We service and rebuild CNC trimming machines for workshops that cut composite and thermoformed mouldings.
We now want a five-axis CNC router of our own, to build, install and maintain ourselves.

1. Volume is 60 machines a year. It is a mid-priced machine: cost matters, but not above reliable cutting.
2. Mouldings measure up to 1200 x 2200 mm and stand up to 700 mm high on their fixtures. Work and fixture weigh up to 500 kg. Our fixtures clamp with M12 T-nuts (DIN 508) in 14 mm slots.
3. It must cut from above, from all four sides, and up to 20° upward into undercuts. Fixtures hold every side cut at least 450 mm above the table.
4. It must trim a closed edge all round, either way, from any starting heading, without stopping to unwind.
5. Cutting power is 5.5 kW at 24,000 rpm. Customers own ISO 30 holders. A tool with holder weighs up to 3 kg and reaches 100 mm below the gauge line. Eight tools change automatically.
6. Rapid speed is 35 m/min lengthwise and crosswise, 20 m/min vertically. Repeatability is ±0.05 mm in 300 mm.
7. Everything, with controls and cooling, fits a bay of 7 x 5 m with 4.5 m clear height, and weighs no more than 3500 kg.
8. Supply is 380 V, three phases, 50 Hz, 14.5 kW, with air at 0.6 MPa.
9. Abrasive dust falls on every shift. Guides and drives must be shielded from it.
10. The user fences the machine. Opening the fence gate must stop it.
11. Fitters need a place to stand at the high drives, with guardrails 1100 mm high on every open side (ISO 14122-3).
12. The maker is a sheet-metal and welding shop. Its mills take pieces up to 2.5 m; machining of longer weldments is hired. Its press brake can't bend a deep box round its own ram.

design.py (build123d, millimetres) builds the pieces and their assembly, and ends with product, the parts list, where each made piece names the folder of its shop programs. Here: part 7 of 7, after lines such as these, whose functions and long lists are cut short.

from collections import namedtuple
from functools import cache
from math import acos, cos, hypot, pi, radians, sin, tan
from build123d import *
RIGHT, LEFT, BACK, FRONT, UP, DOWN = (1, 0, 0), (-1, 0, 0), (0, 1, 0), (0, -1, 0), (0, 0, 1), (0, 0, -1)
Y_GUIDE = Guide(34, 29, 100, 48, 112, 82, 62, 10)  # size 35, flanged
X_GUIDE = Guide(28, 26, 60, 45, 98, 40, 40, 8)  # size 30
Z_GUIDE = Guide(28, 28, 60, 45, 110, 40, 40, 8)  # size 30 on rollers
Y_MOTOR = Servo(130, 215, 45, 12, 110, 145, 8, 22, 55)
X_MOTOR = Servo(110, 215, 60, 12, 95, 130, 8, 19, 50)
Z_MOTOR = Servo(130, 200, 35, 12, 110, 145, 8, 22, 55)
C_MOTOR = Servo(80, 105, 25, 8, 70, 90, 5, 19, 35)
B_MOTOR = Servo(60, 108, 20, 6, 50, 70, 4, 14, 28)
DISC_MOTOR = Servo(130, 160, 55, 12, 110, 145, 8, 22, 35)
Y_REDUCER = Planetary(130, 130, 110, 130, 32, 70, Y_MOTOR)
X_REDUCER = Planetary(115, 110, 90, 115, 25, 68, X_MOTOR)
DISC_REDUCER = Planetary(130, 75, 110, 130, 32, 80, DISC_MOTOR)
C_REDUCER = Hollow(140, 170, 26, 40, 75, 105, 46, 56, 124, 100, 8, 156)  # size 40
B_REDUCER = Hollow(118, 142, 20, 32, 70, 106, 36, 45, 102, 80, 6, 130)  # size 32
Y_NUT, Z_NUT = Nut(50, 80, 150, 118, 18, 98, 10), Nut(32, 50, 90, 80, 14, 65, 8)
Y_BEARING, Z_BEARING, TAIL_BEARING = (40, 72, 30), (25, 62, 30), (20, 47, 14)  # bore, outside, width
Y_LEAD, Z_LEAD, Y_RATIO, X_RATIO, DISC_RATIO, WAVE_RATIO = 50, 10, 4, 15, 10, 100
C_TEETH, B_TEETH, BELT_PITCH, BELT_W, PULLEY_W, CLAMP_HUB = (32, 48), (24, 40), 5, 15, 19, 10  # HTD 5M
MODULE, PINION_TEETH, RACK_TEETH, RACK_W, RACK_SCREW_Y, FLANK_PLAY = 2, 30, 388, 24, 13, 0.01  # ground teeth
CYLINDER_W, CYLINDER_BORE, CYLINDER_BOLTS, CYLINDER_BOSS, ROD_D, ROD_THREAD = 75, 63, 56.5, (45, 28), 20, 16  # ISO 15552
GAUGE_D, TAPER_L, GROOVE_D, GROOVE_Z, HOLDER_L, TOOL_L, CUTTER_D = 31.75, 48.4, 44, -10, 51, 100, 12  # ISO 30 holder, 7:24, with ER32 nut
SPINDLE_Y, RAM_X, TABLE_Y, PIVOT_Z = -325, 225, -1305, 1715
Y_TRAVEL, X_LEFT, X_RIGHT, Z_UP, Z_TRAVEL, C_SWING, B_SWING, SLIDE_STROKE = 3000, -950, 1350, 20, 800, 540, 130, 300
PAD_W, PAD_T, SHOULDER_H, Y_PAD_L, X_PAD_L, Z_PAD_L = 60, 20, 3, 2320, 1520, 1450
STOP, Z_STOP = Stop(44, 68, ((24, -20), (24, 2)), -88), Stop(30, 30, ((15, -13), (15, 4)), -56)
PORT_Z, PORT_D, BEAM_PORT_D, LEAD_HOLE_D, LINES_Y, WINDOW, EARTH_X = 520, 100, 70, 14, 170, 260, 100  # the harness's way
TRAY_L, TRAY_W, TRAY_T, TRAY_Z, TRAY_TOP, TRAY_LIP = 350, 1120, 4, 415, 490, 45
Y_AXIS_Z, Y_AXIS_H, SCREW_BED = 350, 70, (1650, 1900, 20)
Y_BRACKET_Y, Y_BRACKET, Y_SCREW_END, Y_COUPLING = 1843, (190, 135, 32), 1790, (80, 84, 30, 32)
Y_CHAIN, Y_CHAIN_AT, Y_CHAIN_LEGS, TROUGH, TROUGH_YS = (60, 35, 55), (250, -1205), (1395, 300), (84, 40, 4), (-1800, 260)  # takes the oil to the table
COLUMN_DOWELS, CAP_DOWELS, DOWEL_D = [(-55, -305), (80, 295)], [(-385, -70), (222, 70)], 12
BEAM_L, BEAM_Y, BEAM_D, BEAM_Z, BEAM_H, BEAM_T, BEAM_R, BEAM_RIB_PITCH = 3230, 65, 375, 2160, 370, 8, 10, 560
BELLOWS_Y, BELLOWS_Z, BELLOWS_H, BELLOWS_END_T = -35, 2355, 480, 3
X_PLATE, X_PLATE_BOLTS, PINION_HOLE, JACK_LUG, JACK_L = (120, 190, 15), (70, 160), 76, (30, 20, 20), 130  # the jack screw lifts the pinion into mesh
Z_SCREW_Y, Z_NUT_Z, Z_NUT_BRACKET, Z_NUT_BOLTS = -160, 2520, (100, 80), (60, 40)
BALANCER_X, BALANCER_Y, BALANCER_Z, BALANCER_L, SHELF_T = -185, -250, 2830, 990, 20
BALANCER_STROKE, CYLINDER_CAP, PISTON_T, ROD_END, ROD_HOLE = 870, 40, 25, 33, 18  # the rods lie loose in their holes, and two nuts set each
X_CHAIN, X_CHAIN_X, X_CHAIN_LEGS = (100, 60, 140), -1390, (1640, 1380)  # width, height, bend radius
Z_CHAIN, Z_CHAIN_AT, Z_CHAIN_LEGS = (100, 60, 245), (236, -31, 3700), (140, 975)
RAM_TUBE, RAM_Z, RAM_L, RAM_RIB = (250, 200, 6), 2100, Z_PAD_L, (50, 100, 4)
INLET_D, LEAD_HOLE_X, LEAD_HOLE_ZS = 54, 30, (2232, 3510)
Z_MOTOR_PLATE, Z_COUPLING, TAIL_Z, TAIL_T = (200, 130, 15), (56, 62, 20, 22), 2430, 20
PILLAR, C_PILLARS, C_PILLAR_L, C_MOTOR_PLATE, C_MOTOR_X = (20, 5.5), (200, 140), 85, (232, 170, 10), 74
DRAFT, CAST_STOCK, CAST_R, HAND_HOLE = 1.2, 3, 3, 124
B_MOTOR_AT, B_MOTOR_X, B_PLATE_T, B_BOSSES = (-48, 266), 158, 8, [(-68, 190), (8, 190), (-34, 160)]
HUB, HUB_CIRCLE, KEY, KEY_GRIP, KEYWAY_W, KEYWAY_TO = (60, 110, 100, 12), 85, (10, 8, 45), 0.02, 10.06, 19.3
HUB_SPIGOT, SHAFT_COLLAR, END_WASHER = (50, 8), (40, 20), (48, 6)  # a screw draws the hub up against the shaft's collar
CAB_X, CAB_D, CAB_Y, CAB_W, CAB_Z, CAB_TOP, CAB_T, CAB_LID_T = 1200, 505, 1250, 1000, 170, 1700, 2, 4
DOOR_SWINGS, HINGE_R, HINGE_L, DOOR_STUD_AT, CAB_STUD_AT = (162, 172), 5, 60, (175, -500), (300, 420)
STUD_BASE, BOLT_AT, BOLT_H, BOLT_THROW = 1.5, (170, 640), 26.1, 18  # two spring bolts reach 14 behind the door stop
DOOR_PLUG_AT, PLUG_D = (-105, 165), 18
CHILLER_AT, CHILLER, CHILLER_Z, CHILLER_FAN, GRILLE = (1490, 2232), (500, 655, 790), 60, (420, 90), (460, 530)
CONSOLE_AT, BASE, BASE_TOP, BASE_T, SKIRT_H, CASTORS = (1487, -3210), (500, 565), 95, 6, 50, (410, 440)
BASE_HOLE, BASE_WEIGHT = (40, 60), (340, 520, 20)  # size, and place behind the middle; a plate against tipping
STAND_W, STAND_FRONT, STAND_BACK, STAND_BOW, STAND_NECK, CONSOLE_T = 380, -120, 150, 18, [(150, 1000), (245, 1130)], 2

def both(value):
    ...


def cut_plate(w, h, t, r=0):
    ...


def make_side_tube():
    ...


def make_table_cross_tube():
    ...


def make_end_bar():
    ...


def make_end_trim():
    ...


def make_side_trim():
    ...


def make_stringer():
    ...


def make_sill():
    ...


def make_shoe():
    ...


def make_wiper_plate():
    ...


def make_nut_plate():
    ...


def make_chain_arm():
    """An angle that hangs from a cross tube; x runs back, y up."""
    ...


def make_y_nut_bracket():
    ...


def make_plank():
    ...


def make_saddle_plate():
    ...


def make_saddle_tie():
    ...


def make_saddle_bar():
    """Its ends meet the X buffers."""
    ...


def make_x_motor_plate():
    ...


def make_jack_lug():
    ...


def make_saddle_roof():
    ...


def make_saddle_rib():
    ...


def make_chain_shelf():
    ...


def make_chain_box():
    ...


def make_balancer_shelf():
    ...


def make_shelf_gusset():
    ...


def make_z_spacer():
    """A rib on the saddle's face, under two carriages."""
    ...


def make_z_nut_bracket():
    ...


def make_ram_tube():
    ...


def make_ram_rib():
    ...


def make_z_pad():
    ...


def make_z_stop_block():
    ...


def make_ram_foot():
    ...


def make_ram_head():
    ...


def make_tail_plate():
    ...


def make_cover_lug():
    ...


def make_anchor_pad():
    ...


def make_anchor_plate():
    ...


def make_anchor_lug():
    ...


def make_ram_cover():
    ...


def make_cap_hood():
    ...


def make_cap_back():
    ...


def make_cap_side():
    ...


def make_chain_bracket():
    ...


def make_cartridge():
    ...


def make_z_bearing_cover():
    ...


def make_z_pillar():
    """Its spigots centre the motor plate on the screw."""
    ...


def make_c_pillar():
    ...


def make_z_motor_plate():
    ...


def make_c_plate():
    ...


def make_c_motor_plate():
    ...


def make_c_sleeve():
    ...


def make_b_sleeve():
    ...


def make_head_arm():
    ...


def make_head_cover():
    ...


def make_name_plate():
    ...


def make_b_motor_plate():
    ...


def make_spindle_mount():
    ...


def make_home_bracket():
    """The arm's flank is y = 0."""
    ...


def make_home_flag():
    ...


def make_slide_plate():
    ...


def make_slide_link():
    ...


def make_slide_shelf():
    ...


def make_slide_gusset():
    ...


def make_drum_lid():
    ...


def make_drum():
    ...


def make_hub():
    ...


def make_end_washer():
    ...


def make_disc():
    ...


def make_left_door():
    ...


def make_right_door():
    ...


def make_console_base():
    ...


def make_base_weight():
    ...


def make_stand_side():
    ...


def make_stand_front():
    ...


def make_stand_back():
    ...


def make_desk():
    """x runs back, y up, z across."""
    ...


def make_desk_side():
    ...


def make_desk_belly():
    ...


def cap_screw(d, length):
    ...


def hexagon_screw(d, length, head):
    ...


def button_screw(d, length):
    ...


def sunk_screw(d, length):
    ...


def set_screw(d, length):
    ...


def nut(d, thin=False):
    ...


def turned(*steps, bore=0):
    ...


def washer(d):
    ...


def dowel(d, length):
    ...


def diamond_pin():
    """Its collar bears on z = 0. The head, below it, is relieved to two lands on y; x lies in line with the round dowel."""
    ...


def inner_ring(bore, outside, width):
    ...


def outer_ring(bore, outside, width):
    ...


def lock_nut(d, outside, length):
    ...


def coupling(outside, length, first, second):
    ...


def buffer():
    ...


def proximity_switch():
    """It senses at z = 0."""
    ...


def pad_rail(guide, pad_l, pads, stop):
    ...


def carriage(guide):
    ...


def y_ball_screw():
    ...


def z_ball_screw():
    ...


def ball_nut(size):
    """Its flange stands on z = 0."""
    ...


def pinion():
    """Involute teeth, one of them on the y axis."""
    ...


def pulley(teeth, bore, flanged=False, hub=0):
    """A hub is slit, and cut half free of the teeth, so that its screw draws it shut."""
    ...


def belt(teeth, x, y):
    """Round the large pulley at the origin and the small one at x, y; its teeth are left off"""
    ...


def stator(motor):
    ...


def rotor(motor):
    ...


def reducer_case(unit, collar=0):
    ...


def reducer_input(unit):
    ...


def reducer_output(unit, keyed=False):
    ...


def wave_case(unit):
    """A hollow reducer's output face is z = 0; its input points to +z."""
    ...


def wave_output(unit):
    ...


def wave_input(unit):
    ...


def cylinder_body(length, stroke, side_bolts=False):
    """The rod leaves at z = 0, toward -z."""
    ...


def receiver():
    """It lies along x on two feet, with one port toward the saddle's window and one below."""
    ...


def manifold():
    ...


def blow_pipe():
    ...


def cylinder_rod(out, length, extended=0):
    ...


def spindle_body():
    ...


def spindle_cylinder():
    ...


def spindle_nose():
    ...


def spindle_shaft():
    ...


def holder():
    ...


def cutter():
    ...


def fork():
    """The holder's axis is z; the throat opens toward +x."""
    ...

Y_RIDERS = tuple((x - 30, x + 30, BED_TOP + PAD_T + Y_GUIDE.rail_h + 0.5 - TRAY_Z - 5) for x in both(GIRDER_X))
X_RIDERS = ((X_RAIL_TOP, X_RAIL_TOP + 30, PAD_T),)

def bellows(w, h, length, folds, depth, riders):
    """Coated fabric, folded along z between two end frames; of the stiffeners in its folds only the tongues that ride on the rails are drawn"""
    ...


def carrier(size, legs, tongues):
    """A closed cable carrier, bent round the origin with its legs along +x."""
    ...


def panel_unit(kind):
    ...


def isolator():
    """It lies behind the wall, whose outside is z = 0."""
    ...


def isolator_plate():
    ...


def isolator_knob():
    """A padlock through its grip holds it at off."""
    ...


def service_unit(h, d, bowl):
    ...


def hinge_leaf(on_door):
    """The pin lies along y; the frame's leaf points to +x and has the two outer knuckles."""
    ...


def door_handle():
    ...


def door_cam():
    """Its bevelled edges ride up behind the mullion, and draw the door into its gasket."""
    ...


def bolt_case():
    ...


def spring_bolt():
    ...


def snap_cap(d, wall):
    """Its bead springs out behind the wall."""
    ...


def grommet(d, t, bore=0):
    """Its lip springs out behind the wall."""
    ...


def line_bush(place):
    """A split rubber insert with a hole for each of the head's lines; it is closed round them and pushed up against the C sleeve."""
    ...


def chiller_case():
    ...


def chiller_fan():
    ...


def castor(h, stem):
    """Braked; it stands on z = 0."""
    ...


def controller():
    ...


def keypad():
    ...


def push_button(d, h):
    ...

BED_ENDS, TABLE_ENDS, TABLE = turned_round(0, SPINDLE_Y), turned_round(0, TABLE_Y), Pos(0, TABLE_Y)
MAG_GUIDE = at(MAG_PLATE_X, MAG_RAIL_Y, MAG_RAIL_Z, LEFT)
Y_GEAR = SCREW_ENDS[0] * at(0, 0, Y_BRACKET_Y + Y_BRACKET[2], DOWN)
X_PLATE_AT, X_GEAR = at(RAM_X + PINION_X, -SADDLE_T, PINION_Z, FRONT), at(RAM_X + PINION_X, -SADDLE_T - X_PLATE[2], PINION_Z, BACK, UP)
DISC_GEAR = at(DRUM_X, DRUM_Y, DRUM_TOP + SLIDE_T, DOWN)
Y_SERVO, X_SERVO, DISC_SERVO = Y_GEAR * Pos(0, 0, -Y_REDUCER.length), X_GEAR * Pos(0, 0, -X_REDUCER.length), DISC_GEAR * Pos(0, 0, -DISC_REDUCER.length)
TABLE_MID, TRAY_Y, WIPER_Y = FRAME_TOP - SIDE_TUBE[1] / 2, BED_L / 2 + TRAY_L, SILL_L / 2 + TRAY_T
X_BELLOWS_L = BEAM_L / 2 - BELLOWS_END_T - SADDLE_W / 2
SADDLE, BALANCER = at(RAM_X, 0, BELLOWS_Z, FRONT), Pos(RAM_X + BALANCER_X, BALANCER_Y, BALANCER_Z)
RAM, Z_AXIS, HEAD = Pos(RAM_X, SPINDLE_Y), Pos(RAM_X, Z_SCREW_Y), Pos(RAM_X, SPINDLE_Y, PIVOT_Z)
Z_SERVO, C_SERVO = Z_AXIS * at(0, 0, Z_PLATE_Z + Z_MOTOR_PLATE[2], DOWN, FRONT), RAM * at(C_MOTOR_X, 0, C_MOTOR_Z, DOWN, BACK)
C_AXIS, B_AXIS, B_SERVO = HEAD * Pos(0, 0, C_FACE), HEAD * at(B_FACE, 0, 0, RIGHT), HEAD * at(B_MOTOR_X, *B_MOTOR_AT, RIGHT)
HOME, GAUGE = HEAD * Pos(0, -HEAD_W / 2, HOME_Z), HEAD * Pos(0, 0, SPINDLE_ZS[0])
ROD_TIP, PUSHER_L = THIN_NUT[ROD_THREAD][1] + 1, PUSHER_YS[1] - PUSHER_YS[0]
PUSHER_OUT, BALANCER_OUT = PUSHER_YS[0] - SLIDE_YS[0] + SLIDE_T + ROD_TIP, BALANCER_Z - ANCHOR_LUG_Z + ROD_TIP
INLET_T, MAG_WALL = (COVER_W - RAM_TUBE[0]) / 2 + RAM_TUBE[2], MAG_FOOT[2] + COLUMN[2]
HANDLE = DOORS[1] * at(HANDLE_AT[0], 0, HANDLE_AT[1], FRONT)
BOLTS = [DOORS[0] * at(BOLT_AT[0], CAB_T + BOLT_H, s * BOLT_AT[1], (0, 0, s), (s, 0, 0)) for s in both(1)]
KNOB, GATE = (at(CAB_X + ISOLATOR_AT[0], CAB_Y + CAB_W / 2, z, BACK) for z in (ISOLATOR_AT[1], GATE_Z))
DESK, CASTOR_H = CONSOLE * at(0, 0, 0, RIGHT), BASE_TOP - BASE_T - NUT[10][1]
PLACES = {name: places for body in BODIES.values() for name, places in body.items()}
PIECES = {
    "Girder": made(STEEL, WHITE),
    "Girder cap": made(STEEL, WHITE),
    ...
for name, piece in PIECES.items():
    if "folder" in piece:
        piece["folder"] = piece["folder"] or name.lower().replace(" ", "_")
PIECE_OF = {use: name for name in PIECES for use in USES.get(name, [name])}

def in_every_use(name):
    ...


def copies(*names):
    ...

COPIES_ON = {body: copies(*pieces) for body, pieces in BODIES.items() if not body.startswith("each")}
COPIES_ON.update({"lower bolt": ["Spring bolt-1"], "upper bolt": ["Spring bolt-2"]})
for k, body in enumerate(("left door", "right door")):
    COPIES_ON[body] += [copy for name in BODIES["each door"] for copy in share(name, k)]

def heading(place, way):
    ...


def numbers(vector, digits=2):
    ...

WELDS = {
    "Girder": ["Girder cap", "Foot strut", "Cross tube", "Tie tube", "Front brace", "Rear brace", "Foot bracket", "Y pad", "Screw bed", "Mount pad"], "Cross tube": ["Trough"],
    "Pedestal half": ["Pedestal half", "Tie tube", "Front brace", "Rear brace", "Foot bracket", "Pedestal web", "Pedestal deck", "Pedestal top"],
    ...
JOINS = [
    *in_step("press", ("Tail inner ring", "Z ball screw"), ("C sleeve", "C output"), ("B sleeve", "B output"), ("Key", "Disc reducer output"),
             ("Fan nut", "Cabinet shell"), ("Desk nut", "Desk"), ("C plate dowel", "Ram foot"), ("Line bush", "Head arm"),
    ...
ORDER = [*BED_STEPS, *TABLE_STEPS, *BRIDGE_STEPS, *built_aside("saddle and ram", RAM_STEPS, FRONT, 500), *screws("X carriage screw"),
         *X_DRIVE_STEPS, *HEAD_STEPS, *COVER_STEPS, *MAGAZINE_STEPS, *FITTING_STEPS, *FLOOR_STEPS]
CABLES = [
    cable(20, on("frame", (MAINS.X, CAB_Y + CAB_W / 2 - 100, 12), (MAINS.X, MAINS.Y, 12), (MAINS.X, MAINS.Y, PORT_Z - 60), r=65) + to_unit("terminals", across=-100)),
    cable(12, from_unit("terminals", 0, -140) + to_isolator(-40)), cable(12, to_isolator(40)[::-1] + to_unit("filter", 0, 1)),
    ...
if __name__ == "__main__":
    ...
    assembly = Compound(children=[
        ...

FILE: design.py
        *[place * panel_unit("large drive") for place in PLACES["Large drive"]],  # Large drive
        *[place * panel_unit("small drive") for place in PLACES["Small drive"]],  # Small drive
        *[place * panel_unit("filter") for place in PLACES["Mains filter"]],  # Mains filter
        *[place * isolator() for place in PLACES["Isolator"]],  # Isolator
        *[place * isolator_plate() for place in PLACES["Isolator plate"]],  # Isolator plate
        *[place * button_screw(4, 16) for place in PLACES["Isolator screw"]],  # Isolator screw
        *[place * turned((16, -14), (16, 0), (22, 0), (22, 4), (12, 4), (12, 16)) for place in PLACES["Gate socket"]],  # Gate socket
        *[place * nut(16, True) for place in PLACES["Socket nut"]],  # Socket nut
        *[place * panel_unit("breakers") for place in PLACES["Breakers"]],  # Breakers
        *[place * panel_unit("branches") for place in PLACES["Branch breakers"]],  # Branch breakers
        *[place * panel_unit("contactor") for place in PLACES["Contactor"]],  # Contactor
        *[place * panel_unit("safety relay") for place in PLACES["Safety relay"]],  # Safety relay
        *[place * panel_unit("supply") for place in PLACES["Power supply"]],  # Power supply
        *[place * panel_unit("resistor") for place in PLACES["Braking resistor"]],  # Braking resistor
        *[place * panel_unit("I/O board") for place in PLACES["IO board"]],  # IO board
        *[place * panel_unit("terminals") for place in PLACES["Terminal strip"]],  # Terminal strip
        *[place * panel_unit("duct") for place in PLACES["Wiring duct"]],  # Wiring duct
        *[place * cap_screw(4, 8) for place in PLACES["Panel screw"]],  # Panel screw
        *[place * chiller_case() for place in PLACES["Chiller"]],  # Chiller
        *[place * cut_plate(*GRILLE, 8) for place in PLACES["Condenser"]],  # Condenser
        *[place * chiller_fan() for place in PLACES["Chiller fan"]],  # Chiller fan
        *[place * turned((56, 0), (56, 14), (34, 14), (34, 36), bore=20) for place in PLACES["Chiller port"]],  # Chiller port
        *[place * castor(CHILLER_Z, 0) for place in PLACES["Chiller castor"]],  # Chiller castor
        *[place * make_console_base() for place in PLACES["Console base"]],  # Console base
        *[place * make_base_weight() for place in PLACES["Base weight"]],  # Base weight
        *[place * nut(10) for place in PLACES["Castor nut"]],  # Castor nut
        *[place * castor(CASTOR_H, BASE_TOP - CASTOR_H) for place in PLACES["Console castor"]],  # Console castor
        *[place * grommet(BASE_HOLE[0], BASE_T, BASE_HOLE[0] - 6) for place in PLACES["Console grommet"]],  # Console grommet
        *[place * make_stand_side() for place in PLACES["Stand side"]],  # Stand side
        *[place * make_stand_front() for place in PLACES["Stand front"]],  # Stand front
        *[place * make_stand_back() for place in PLACES["Stand back"]],  # Stand back
        *[place * grommet(18, CONSOLE_T) for place in PLACES["Stand plug"]],  # Stand plug
        *[place * make_desk_belly() for place in PLACES["Desk belly"]],  # Desk belly
        *[place * make_desk_side() for place in PLACES["Desk side"]],  # Desk side
        *[place * make_desk() for place in PLACES["Desk"]],  # Desk
        *[place * controller() for place in PLACES["Controller"]],  # Controller
        *[place * cut_plate(254, 194, 1.5) for place in PLACES["Screen"]],  # Screen
        *[place * keypad() for place in PLACES["Keypad"]],  # Keypad
        *[place * button_screw(4, 10) for place in in_every_use("Desk screw")],  # Desk screw
        *[place * push_button(42, 32) for place in PLACES["Stop button"]],  # Stop button
        *[place * push_button(28, 14) for place in PLACES["Green button"]],  # Green button
        *[place * push_button(28, 14) for place in PLACES["Blue button"]],  # Blue button
        *[place * push_button(20, 22) for place in PLACES["Selector"]],  # Selector
        *[place * cap_screw(5, 12) for place in in_every_use("X chain screw")],  # X chain screw
        *[place * y_ball_screw() for place in PLACES["Y ball screw"]],  # Y ball screw
        *[place * inner_ring(*Y_BEARING) for place in PLACES["Y inner ring"]],  # Y inner ring
        *[place * lock_nut(40, 56, 24) for place in PLACES["Y lock nut"]],  # Y lock nut
        *[place * coupling(*Y_COUPLING) for place in PLACES["Y coupling"]],  # Y coupling
        *[place * reducer_output(Y_REDUCER) for place in PLACES["Y reducer output"]],  # Y reducer output
        *[place * reducer_input(Y_REDUCER) for place in PLACES["Y reducer input"]],  # Y reducer input
        *[place * rotor(Y_MOTOR) for place in PLACES["Y rotor"]],  # Y rotor
        *[place * carriage(Y_GUIDE) for place in PLACES["Y carriage"]],  # Y carriage
        *[place * make_shoe() for place in PLACES["Shoe"]],  # Shoe
        *[place * cap_screw(10, 35) for place in PLACES["Shoe screw"]],  # Shoe screw
        *[place * make_sill() for place in PLACES["Sill"]],  # Sill
        *[place * make_wiper_plate() for place in PLACES["Wiper plate"]],  # Wiper plate
        *[place * make_table_cross_tube() for place in PLACES["Table cross tube"]],  # Table cross tube
        *[place * make_side_tube() for place in PLACES["Side tube"]],  # Side tube
        *[place * make_stringer() for place in PLACES["Stringer"]],  # Stringer
        *[place * make_end_bar() for place in PLACES["End bar"]],  # End bar
        *[place * make_nut_plate() for place in PLACES["Nut plate"]],  # Nut plate
        *[place * make_y_nut_bracket() for place in PLACES["Y nut bracket"]],  # Y nut bracket
        *[place * cap_screw(16, 45) for place in PLACES["Nut bracket bolt"]],  # Nut bracket bolt
        *[place * ball_nut(Y_NUT) for place in PLACES["Y ball nut"]],  # Y ball nut
        *[place * cap_screw(10, 35) for place in PLACES["Y nut screw"]],  # Y nut screw
        *[place * make_chain_arm() for place in PLACES["Chain arm"]],  # Chain arm
        *[place * carrier(Y_CHAIN, Y_CHAIN_LEGS, (-1, -1)) for place in PLACES["Y chain"]],  # Y chain
        *[place * manifold() for place in in_every_use("Oil manifold")],  # Oil manifold
        *[place * cap_screw(5, 30) for place in in_every_use("Manifold screw")],  # Manifold screw
        *[place * make_plank() for place in PLACES["Plank"]],  # Plank
        *[place * sunk_screw(6, 25) for place in PLACES["Plank screw"]],  # Plank screw
        *[place * make_end_trim() for place in PLACES["End trim"]],  # End trim
        *[place * make_side_trim() for place in PLACES["Side trim"]],  # Side trim
        *[place * button_screw(4, 8) for place in PLACES["Trim screw"]],  # Trim screw
        *[place * bellows(TRAY_W - 4, TRAY_TOP - TRAY_Z - 5, TABLE_Y - WIPER_Y - SPINDLE_Y + TRAY_Y, 40, 50, Y_RIDERS) for place in PLACES["Front bellows"]],  # Front bellows
        *[place * bellows(TRAY_W - 4, TRAY_TOP - TRAY_Z - 5, SPINDLE_Y + TRAY_Y - TABLE_Y - WIPER_Y, 85, 22, Y_RIDERS) for place in PLACES["Rear bellows"]],  # Rear bellows
        *[place * carriage(X_GUIDE) for place in PLACES["X carriage"]],  # X carriage
        *[place * make_saddle_plate() for place in PLACES["Saddle plate"]],  # Saddle plate
        *[place * cap_screw(8, 25) for place in in_every_use("Carriage screw")],  # Carriage screw
        *[place * make_saddle_roof() for place in PLACES["Saddle roof"]],  # Saddle roof
        *[place * make_saddle_rib() for place in PLACES["Saddle rib"]],  # Saddle rib
        *[place * make_saddle_tie() for place in PLACES["Saddle tie"]],  # Saddle tie
        *[place * make_saddle_bar() for place in PLACES["Saddle bar"]],  # Saddle bar
        *[place * make_chain_shelf() for place in PLACES["Chain shelf"]],  # Chain shelf
        *[place * make_chain_box() for place in PLACES["Chain box"]],  # Chain box
        *[place * make_balancer_shelf() for place in PLACES["Balancer shelf"]],  # Balancer shelf
        *[place * make_shelf_gusset() for place in PLACES["Shelf gusset"]],  # Shelf gusset
        *[place * cylinder_body(BALANCER_L, BALANCER_STROKE) for place in PLACES["Balancer"]],  # Balancer
        *[place * cap_screw(8, 35) for place in PLACES["Balancer screw"]],  # Balancer screw
        *[place * receiver() for place in PLACES["Receiver"]],  # Receiver
        *[place * cap_screw(8, 20) for place in PLACES["Receiver screw"]],  # Receiver screw
        *[place * service_unit(50, 60, 0) for place in PLACES["Regulator"]],  # Regulator
        *[place * make_z_spacer() for place in PLACES["Z spacer"]],  # Z spacer
        *[place * carriage(Z_GUIDE) for place in PLACES["Z carriage"]],  # Z carriage
        *[place * cap_screw(8, 70) for place in PLACES["Z carriage screw"]],  # Z carriage screw
        *[place * make_z_nut_bracket() for place in PLACES["Z nut bracket"]],  # Z nut bracket
        *[place * cap_screw(12, 45) for place in PLACES["Z bracket bolt"]],  # Z bracket bolt
        *[place * ball_nut(Z_NUT) for place in PLACES["Z ball nut"]],  # Z ball nut
        *[place * cap_screw(8, 30) for place in PLACES["Z nut screw"]],  # Z nut screw
        *[place * make_x_motor_plate() for place in PLACES["X motor plate"]],  # X motor plate
        *[place * cap_screw(8, 35) for place in PLACES["X plate screw"]],  # X plate screw
        *[place * make_jack_lug() for place in PLACES["Jack lug"]],  # Jack lug
        *[place * hexagon_screw(8, JACK_L, 5.3) for place in PLACES["Jack screw"]],  # Jack screw
        *[place * nut(8) for place in PLACES["Jack nut"]],  # Jack nut
        *[place * reducer_case(X_REDUCER) for place in PLACES["X reducer"]],  # X reducer
        *[place * cap_screw(8, 20) for place in PLACES["X reducer screw"]],  # X reducer screw
        *[place * stator(X_MOTOR) for place in PLACES["X stator"]],  # X stator
        *[place * bellows(BELLOWS_H, BEAM_Y - 4 - BELLOWS_Y, X_BELLOWS_L, 54, 25, X_RIDERS) for place in PLACES["Beam bellows"]],  # Beam bellows
        *[place * carrier(X_CHAIN, X_CHAIN_LEGS, (-1, -1)) for place in PLACES["X chain"]],  # X chain
        *[place * carrier(Z_CHAIN, Z_CHAIN_LEGS, (-1, 1)) for place in PLACES["Z chain"]],  # Z chain
        *[place * button_screw(5, 16) for place in in_every_use("Z chain screw")],  # Z chain screw
        *[place * nut(5) for place in in_every_use("Z chain nut")],  # Z chain nut
        *[place * pinion() for place in PLACES["Pinion"]],  # Pinion
        *[place * reducer_output(X_REDUCER) for place in PLACES["X reducer output"]],  # X reducer output
        *[place * reducer_input(X_REDUCER) for place in PLACES["X reducer input"]],  # X reducer input
        *[place * rotor(X_MOTOR) for place in PLACES["X rotor"]],  # X rotor
        *[place * make_ram_tube() for place in PLACES["Ram tube"]],  # Ram tube
        *[place * make_ram_rib() for place in PLACES["Ram rib"]],  # Ram rib
        *[place * make_z_pad() for place in PLACES["Z pad"]],  # Z pad
        *[place * make_ram_foot() for place in PLACES["Ram foot"]],  # Ram foot
        *[place * make_ram_head() for place in PLACES["Ram head"]],  # Ram head
        *[place * make_tail_plate() for place in PLACES["Tail plate"]],  # Tail plate
        *[place * make_cover_lug() for place in PLACES["Cover lug"]],  # Cover lug
        *[place * make_anchor_pad() for place in PLACES["Anchor pad"]],  # Anchor pad
        *[place * pad_rail(Z_GUIDE, Z_PAD_L, 1, Z_STOP) for place in PLACES["Z rail"]],  # Z rail
        *[place * make_z_stop_block() for place in PLACES["Z stop block"]],  # Z stop block
        *[place * buffer() for place in PLACES["Z buffer"]],  # Z buffer
        *[place * outer_ring(*TAIL_BEARING) for place in PLACES["Tail outer ring"]],  # Tail outer ring
        *[place * make_cartridge() for place in PLACES["Cartridge"]],  # Cartridge
        *[place * cap_screw(8, 30) for place in PLACES["Cartridge screw"]],  # Cartridge screw
        *[place * outer_ring(*Z_BEARING) for place in PLACES["Z outer ring"]],  # Z outer ring
        *[place * make_z_bearing_cover() for place in PLACES["Z bearing cover"]],  # Z bearing cover
        *[place * cap_screw(5, 16) for place in PLACES["Z cover screw"]],  # Z cover screw
        *[place * make_z_pillar() for place in PLACES["Z pillar"]],  # Z pillar
        *[place * make_z_motor_plate() for place in PLACES["Z motor plate"]],  # Z motor plate
        *[place * cap_screw(8, 150) for place in PLACES["Z pillar screw"]],  # Z pillar screw
        *[place * stator(Z_MOTOR) for place in PLACES["Z stator"]],  # Z stator
        *[place * make_c_plate() for place in PLACES["C plate"]],  # C plate
        *[place * dowel(DOWEL_D, 30) for place in PLACES["C plate dowel"]],  # C plate dowel
        *[place * cap_screw(10, 35) for place in PLACES["C plate screw"]],  # C plate screw
        *[place * wave_case(C_REDUCER) for place in PLACES["C reducer"]],  # C reducer
        *[place * cap_screw(6, 30) for place in PLACES["C reducer screw"]],  # C reducer screw
        *[place * make_c_pillar() for place in PLACES["C pillar"]],  # C pillar
        *[place * make_c_motor_plate() for place in PLACES["C motor plate"]],  # C motor plate
        *[place * washer(8) for place in in_every_use("Plate washer")],  # Plate washer
        *[place * cap_screw(8, 110) for place in PLACES["C pillar screw"]],  # C pillar screw
        *[place * stator(C_MOTOR) for place in PLACES["C stator"]],  # C stator
        *[place * cap_screw(5, 16) for place in PLACES["C motor screw"]],  # C motor screw
        *[place * belt(C_TEETH, C_MOTOR_X, 0) for place in PLACES["C belt"]],  # C belt
        *[place * make_ram_cover() for place in PLACES["Ram cover"]],  # Ram cover
        *[place * make_chain_bracket() for place in PLACES["Chain bracket"]],  # Chain bracket
        *[place * button_screw(6, 12) for place in in_every_use("Cover screw")],  # Cover screw
        *[place * grommet(INLET_D, INLET_T, INLET_D - 6) for place in PLACES["Ram grommet"]],  # Ram grommet
        *[place * grommet(LEAD_HOLE_D, RAM_TUBE[2], 7) for place in PLACES["Ram lead grommet"]],  # Ram lead grommet
        *[place * make_cap_hood() for place in PLACES["Cap hood"]],  # Cap hood
        *[place * make_cap_side() for place in PLACES["Cap side"]],  # Cap side
        *[place * make_cap_back() for place in PLACES["Cap back"]],  # Cap back
        *[place * make_anchor_plate() for place in PLACES["Anchor plate"]],  # Anchor plate
        *[place * make_anchor_lug() for place in PLACES["Anchor lug"]],  # Anchor lug
        *[place * cap_screw(8, 18) for place in PLACES["Anchor screw"]],  # Anchor screw
        *[place * cylinder_rod(BALANCER_OUT, BALANCER_L, Z_UP + (BALANCER_STROKE - Z_TRAVEL) / 2) for place in PLACES["Balancer rod"]],  # Balancer rod
        *[place * nut(ROD_THREAD, True) for place in in_every_use("Rod nut")],  # Rod nut
        *[place * z_ball_screw() for place in PLACES["Z ball screw"]],  # Z ball screw
        *[place * inner_ring(*TAIL_BEARING) for place in PLACES["Tail inner ring"]],  # Tail inner ring
        *[place * inner_ring(*Z_BEARING) for place in PLACES["Z inner ring"]],  # Z inner ring
        *[place * lock_nut(25, 38, 18) for place in PLACES["Z lock nut"]],  # Z lock nut
        *[place * coupling(*Z_COUPLING) for place in PLACES["Z coupling"]],  # Z coupling
        *[place * rotor(Z_MOTOR) for place in PLACES["Z rotor"]],  # Z rotor
        *[place * wave_input(C_REDUCER) for place in PLACES["C wave generator"]],  # C wave generator
        *[place * pulley(C_TEETH[1], C_REDUCER.shaft, hub=CLAMP_HUB) for place in PLACES["C pulley"]],  # C pulley
        *[place * rotor(C_MOTOR) for place in PLACES["C rotor"]],  # C rotor
        *[place * pulley(C_TEETH[0], C_MOTOR.shaft, True) for place in PLACES["C motor pulley"]],  # C motor pulley
        *[place * wave_output(C_REDUCER) for place in PLACES["C output"]],  # C output
        *[place * make_c_sleeve() for place in PLACES["C sleeve"]],  # C sleeve
        *[place * make_head_arm() for place in PLACES["Head arm"]],  # Head arm
        *[place * cap_screw(8, 45) for place in PLACES["Head screw"]],  # Head screw
        *[place * line_bush(place) for place in PLACES["Line bush"]],  # Line bush
        *[place * snap_cap(HAND_HOLE, 12) for place in PLACES["Hand hole plug"]],  # Hand hole plug
        *[place * wave_case(B_REDUCER) for place in PLACES["B reducer"]],  # B reducer
        *[place * cap_screw(6, 25) for place in PLACES["B reducer screw"]],  # B reducer screw
        *[place * make_b_motor_plate() for place in PLACES["B motor plate"]],  # B motor plate
        *[place * washer(6) for place in PLACES["B plate washer"]],  # B plate washer
        *[place * cap_screw(6, 20) for place in PLACES["B plate screw"]],  # B plate screw
        *[place * stator(B_MOTOR) for place in PLACES["B stator"]],  # B stator
        *[place * cap_screw(4, 12) for place in PLACES["B motor screw"]],  # B motor screw
        *[place * belt(B_TEETH, *B_MOTOR_AT) for place in PLACES["B belt"]],  # B belt
        *[place * make_head_cover() for place in PLACES["Head cover"]],  # Head cover
        *[place * cap_screw(5, 30) for place in PLACES["Head cover screw"]],  # Head cover screw
        *[place * make_name_plate() for place in PLACES["Name plate"]],  # Name plate
        *[place * make_home_bracket() for place in PLACES["Home bracket"]],  # Home bracket
        *[place * cap_screw(4, 12) for place in PLACES["Home screw"]],  # Home screw
        *[place * proximity_switch() for place in PLACES["Home switch"]],  # Home switch
        *[place * wave_input(B_REDUCER) for place in PLACES["B wave generator"]],  # B wave generator
        *[place * pulley(B_TEETH[1], B_REDUCER.shaft, hub=CLAMP_HUB) for place in PLACES["B pulley"]],  # B pulley
        *[place * rotor(B_MOTOR) for place in PLACES["B rotor"]],  # B rotor
        *[place * pulley(B_TEETH[0], B_MOTOR.shaft, True) for place in PLACES["B motor pulley"]],  # B motor pulley
        *[place * wave_output(B_REDUCER) for place in PLACES["B output"]],  # B output
        *[place * make_b_sleeve() for place in PLACES["B sleeve"]],  # B sleeve

        *[place * make_spindle_mount() for place in PLACES["Spindle mount"]],  # Spindle mount
        *[place * cap_screw(6, 20) for place in PLACES["Mount screw"]],  # Mount screw
        *[place * dowel(6, 20) for place in PLACES["Spindle dowel"]],  # Spindle dowel
        *[place * diamond_pin() for place in PLACES["Spindle diamond pin"]],  # Spindle diamond pin
        *[place * make_home_flag() for place in PLACES["Home flag"]],  # Home flag
        *[place * spindle_body() for place in PLACES["Spindle body"]],  # Spindle body
        *[place * spindle_cylinder() for place in PLACES["Release cylinder"]],  # Release cylinder
        *[place * spindle_nose() for place in PLACES["Spindle nose"]],  # Spindle nose
        *[place * cap_screw(8, 30) for place in PLACES["Spindle screw"]],  # Spindle screw
        *[place * spindle_shaft() for place in PLACES["Spindle shaft"]],  # Spindle shaft
        *[place * holder() for place in PLACES["Tool holder"]],  # Tool holder
        *[place * cutter() for place in PLACES["Cutter"]],  # Cutter
        *[place * carriage(X_GUIDE) for place in PLACES["Magazine carriage"]],  # Magazine carriage
        *[place * make_slide_plate() for place in PLACES["Slide plate"]],  # Slide plate
        *[place * make_slide_link() for place in PLACES["Slide link"]],  # Slide link
        *[place * cylinder_rod(PUSHER_OUT, PUSHER_L) for place in PLACES["Pusher rod"]],  # Pusher rod
        *[place * make_slide_shelf() for place in PLACES["Slide shelf"]],  # Slide shelf
        *[place * make_slide_gusset() for place in PLACES["Slide gusset"]],  # Slide gusset
        *[place * reducer_case(DISC_REDUCER, SHAFT_COLLAR[0]) for place in PLACES["Disc reducer"]],  # Disc reducer
        *[place * cap_screw(8, 30) for place in PLACES["Disc reducer screw"]],  # Disc reducer screw
        *[place * stator(DISC_MOTOR) for place in PLACES["Disc stator"]],  # Disc stator
        *[place * make_drum_lid() for place in PLACES["Drum lid"]],  # Drum lid
        *[place * make_drum() for place in PLACES["Drum"]],  # Drum
        *[place * button_screw(5, 12) for place in PLACES["Drum screw"]],  # Drum screw
        *[place * blow_pipe() for place in PLACES["Blow pipe"]],  # Blow pipe
        *[place * reducer_output(DISC_REDUCER, True) for place in PLACES["Disc reducer output"]],  # Disc reducer output
        *[place * cut_plate(KEY[1], KEY[0], KEY[2]) for place in PLACES["Key"]],  # Key
        *[place * make_hub() for place in PLACES["Hub"]],  # Hub
        *[place * set_screw(8, 14) for place in PLACES["Hub screw"]],  # Hub screw
        *[place * set_screw(8, 10) for place in PLACES["Key screw"]],  # Key screw
        *[place * make_end_washer() for place in PLACES["End washer"]],  # End washer
        *[place * make_disc() for place in PLACES["Disc"]],  # Disc
        *[place * cap_screw(8, 20) for place in PLACES["Disc screw"]],  # Disc screw
        *[place * fork() for place in PLACES["Fork"]],  # Fork
        *[place * cap_screw(6, 16) for place in PLACES["Fork screw"]],  # Fork screw
        *[place * holder() for place in PLACES["Stored holder"]],  # Stored holder
        *[place * cutter() for place in PLACES["Stored cutter"]],  # Stored cutter
        *[place * reducer_input(DISC_REDUCER) for place in PLACES["Disc reducer input"]],  # Disc reducer input
        *[place * rotor(DISC_MOTOR) for place in PLACES["Disc rotor"]],  # Disc rotor
        *[place * isolator_knob() for place in PLACES["Isolator knob"]],  # Isolator knob
        *[place * make_left_door() for place in PLACES["Left door"]],  # Left door
        *[place * grommet(PLUG_D, CAB_T) for place in PLACES["Door plug"]],  # Door plug
        *[place * bolt_case() for place in PLACES["Bolt case"]],  # Bolt case
        *[place * make_right_door() for place in PLACES["Right door"]],  # Right door
        *[place * door_handle() for place in PLACES["Door handle"]],  # Door handle
        *[place * nut(22, True) for place in PLACES["Handle nut"]],  # Handle nut
        *[place * door_cam() for place in PLACES["Door cam"]],  # Door cam
        *[place * spring_bolt() for place in PLACES["Spring bolt"]],  # Spring bolt
        *[place * hinge_leaf(True) for place in PLACES["Door leaf"]],  # Door leaf
    ])
    shapes = dict(zip(copies(*PIECE_OF), assembly.children))
    box = cache(lambda copy: shapes[copy].bounding_box())

    def meet(a, b):
        gaps = [max(u0, v0) - min(u1, v1) for u0, u1, v0, v1 in zip(box(a).min, box(a).max, box(b).min, box(b).max)]
        return max(gaps) < 0.01 and sorted(gaps)[1] < -0.5

    def hinge_joint(name, on, place, swing=None):
        turning = {"name": name, "type": "hinge", "on": on, "moves": name, "at": numbers(place.position), "axis": numbers(heading(place, UP))}
        return {**turning, "range": list(both(swing))} if swing else turning

    def door_joint(name, end, axis):
        """A door swings right back, until it meets the magazine or the chiller."""
        return {**hinge_joint(name, "frame", PLACES["Hinge pin"][end]), "axis": list(axis), "range": [0, DOOR_SWINGS[end]], "holds_by": "hand"}

    def slide_joint(name, on, moves, place, axis, ends):
        return {"name": name, "type": "slide", "on": on, "moves": moves, "at": numbers(place.position), "axis": list(axis), "range": list(ends)}

    def geared(follows, drive, ratio, follower, driver):
        return {"follows": follows, "drive": drive, "ratio": ratio, "between": [f"{follower}-1", f"{driver}-1"], "unit": True}

    def drive(joint, fixed, moving, rated, peak, speed, brake=False):
        return {"joint": joint, "by": [f"{fixed}-1", f"{moving}-1"], "rated": rated, "peak": peak, "speed": speed, "brake": brake}

    Y_ENDS = (SPINDLE_Y - TABLE_Y - Y_TRAVEL / 2, SPINDLE_Y - TABLE_Y + Y_TRAVEL / 2)
    X_ENDS, Z_ENDS = (X_LEFT - RAM_X, X_RIGHT - RAM_X), (Z_UP - Z_TRAVEL, Z_UP)
    product = {
        "name": "Five-axis fixed-bridge CNC router",
        "yearly": 60,
        "pieces": PIECES,
        "bodies": COPIES_ON,
        "joins": [[a, b, "weld"] for first, others in WELDS.items() for a in copies(first) for b in copies(*others)
                  if (not b.startswith(f"{first}-") or a < b) and meet(a, b)] + JOINS,
        "joints": [
            slide_joint("Y", "frame", "table", TABLE * Pos(0, 0, Y_AXIS_Z), BACK, Y_ENDS),
            slide_joint("X", "frame", "saddle", SADDLE, RIGHT, X_ENDS),
            slide_joint("Z", "saddle", "ram", Z_AXIS * Pos(0, 0, Z_NUT_Z), UP, Z_ENDS),
            {**hinge_joint("C", "ram", C_AXIS, C_SWING), "moves": "head"},
            {**hinge_joint("B", "head", B_AXIS, B_SWING), "moves": "spindle"},
            hinge_joint("tool", "spindle", GAUGE),
            slide_joint("slide", "frame", "slide", MAG_GUIDE, FRONT, (0, SLIDE_STROKE)),
            hinge_joint("disc", "slide", DISC_GEAR),
            hinge_joint("Y screw", "frame", Y_GEAR), hinge_joint("Y rotor", "frame", Y_SERVO),
            hinge_joint("pinion", "saddle", X_GEAR), hinge_joint("X rotor", "saddle", X_SERVO), hinge_joint("Z screw", "ram", Z_SERVO),
            hinge_joint("C input", "ram", C_AXIS), hinge_joint("C rotor", "ram", C_SERVO),
            hinge_joint("B input", "head", B_AXIS), hinge_joint("B rotor", "head", B_SERVO), hinge_joint("disc rotor", "slide", DISC_SERVO),
            # The right door opens only with a key, and its cam catches behind the mullion; the left door's two bolts are reached through it.
            {**door_joint("left door", 0, DOWN), "after": {"lower bolt": BOLT_THROW, "upper bolt": BOLT_THROW}}, {**door_joint("right door", -1, UP), "after": {"latch": 90}},
            {**hinge_joint("latch", "right door", HANDLE), "range": [0, 90], "holds_by": ["Door cam-1", "Door handle-1"]},
            {**hinge_joint("isolator", "frame", KNOB), "range": [0, 90], "holds_by": ["Isolator knob-1", "Isolator plate-1"]},
            *[{**slide_joint(name, "left door", name, BOLTS[k], way, (0, BOLT_THROW)), "holds_by": [f"Spring bolt-{k + 1}", f"Bolt case-{k + 1}"]}
              for k, (name, way) in enumerate((("lower bolt", UP), ("upper bolt", DOWN)))],
        ],
        "stops": [{"joint": "left door", "at": 0, "between": ["Left door-1", "Door gasket-1"]}, {"joint": "right door", "at": 0, "between": ["Right door-1", "Door gasket-1"]}],
        "couples": [
            geared("Y screw", "Y", 360 / Y_LEAD, "Y ball screw", "Y ball nut"), geared("Y rotor", "Y screw", Y_RATIO, "Y reducer input", "Y reducer output"),
            geared("pinion", "X", -360 / (pi * MODULE * PINION_TEETH), "Pinion", "Rack"), geared("X rotor", "pinion", X_RATIO, "X reducer input", "X reducer output"),
            geared("Z screw", "Z", -360 / Z_LEAD, "Z ball screw", "Z ball nut"),
            geared("C input", "C", -WAVE_RATIO, "C wave generator", "C output"), geared("B input", "B", -WAVE_RATIO, "B wave generator", "B output"),
            *[{"follows": f"{axis} rotor", "drive": f"{axis} input", "between": [f"{axis} motor pulley-1", f"{axis} pulley-1"], "belt": f"{axis} belt-1"} for axis in "CB"],
            geared("disc rotor", "disc", DISC_RATIO, "Disc reducer input", "Disc reducer output"),
        ],
        # The tool's peak lasts a minute; the slide's brake is the cylinder's rod lock.
        "drives": [
            drive("Y", "Y stator", "Y rotor", 4100, 12000, 583), drive("X", "X stator", "X rotor", 2200, 6500, 583),
            drive("Z", "Z stator", "Z rotor", 3200, 9500, 333, True), drive("C", "C stator", "C rotor", 265, 570, 120),
            drive("B", "B stator", "B rotor", 155, 330, 120, True), drive("tool", "Spindle body", "Spindle shaft", 2.2, 3.3, 144000),
            drive("slide", "Pusher", "Pusher rod", 1600, 1600, 300, True), drive("disc", "Disc stator", "Disc rotor", 45, 120, 180),
        ],
        "tools": [{"on": "Cutter-1", "at": numbers((GAUGE * Pos(0, 0, -TOOL_L)).position), "payload_kg": 3}],  # the heaviest tool with its holder, an estimate
        # The bellows fold and the carriers roll between their two bodies, and never come taut: switches and buffers end the travel
        "slings": [["Front bellows-1", "frame", "table"], ["Rear bellows-1", "frame", "table"], ["Beam bellows-1", "frame", "saddle"], ["Beam bellows-2", "frame", "saddle"],
                   ["Y chain-1", "frame", "table"], ["X chain-1", "frame", "saddle"], ["Z chain-1", "saddle", "ram"]],
        "cables": CABLES,
        "order": ORDER,
        "show": [
            {"move": {"Y": 700, "X": -450, "tool": 720}, "seconds": 1.5},
            {"move": {"Z": -450, "B": 45, "C": -90, "tool": 1440, "disc": 90}, "seconds": 1.5},
            {"move": {"X": 250, "Y": 1200, "Z": -600, "B": -45, "C": 60, "tool": 2160}, "seconds": 1.5},
            {"move": {"X": 0, "Y": 600, "Z": -150, "B": 0, "C": 0, "tool": 2880, "slide": SLIDE_STROKE}, "seconds": 1.5},
        ],
        "carries": [{"on": copies("Plank"), "newtons": 5000}],  # work and fixture, an estimate
        # Machine, cabinet, chiller and console each stand on the floor by their own weight, linked only by cables; none is bolted down
        "stands": False,
        "mounted": copies("Levelling foot", "Cabinet foot", "Chiller castor", "Console castor"),
        "spec": {"grams": 3500000, "volts": 380, "watts": 14500, "size": [None, None, 3982]},
    }
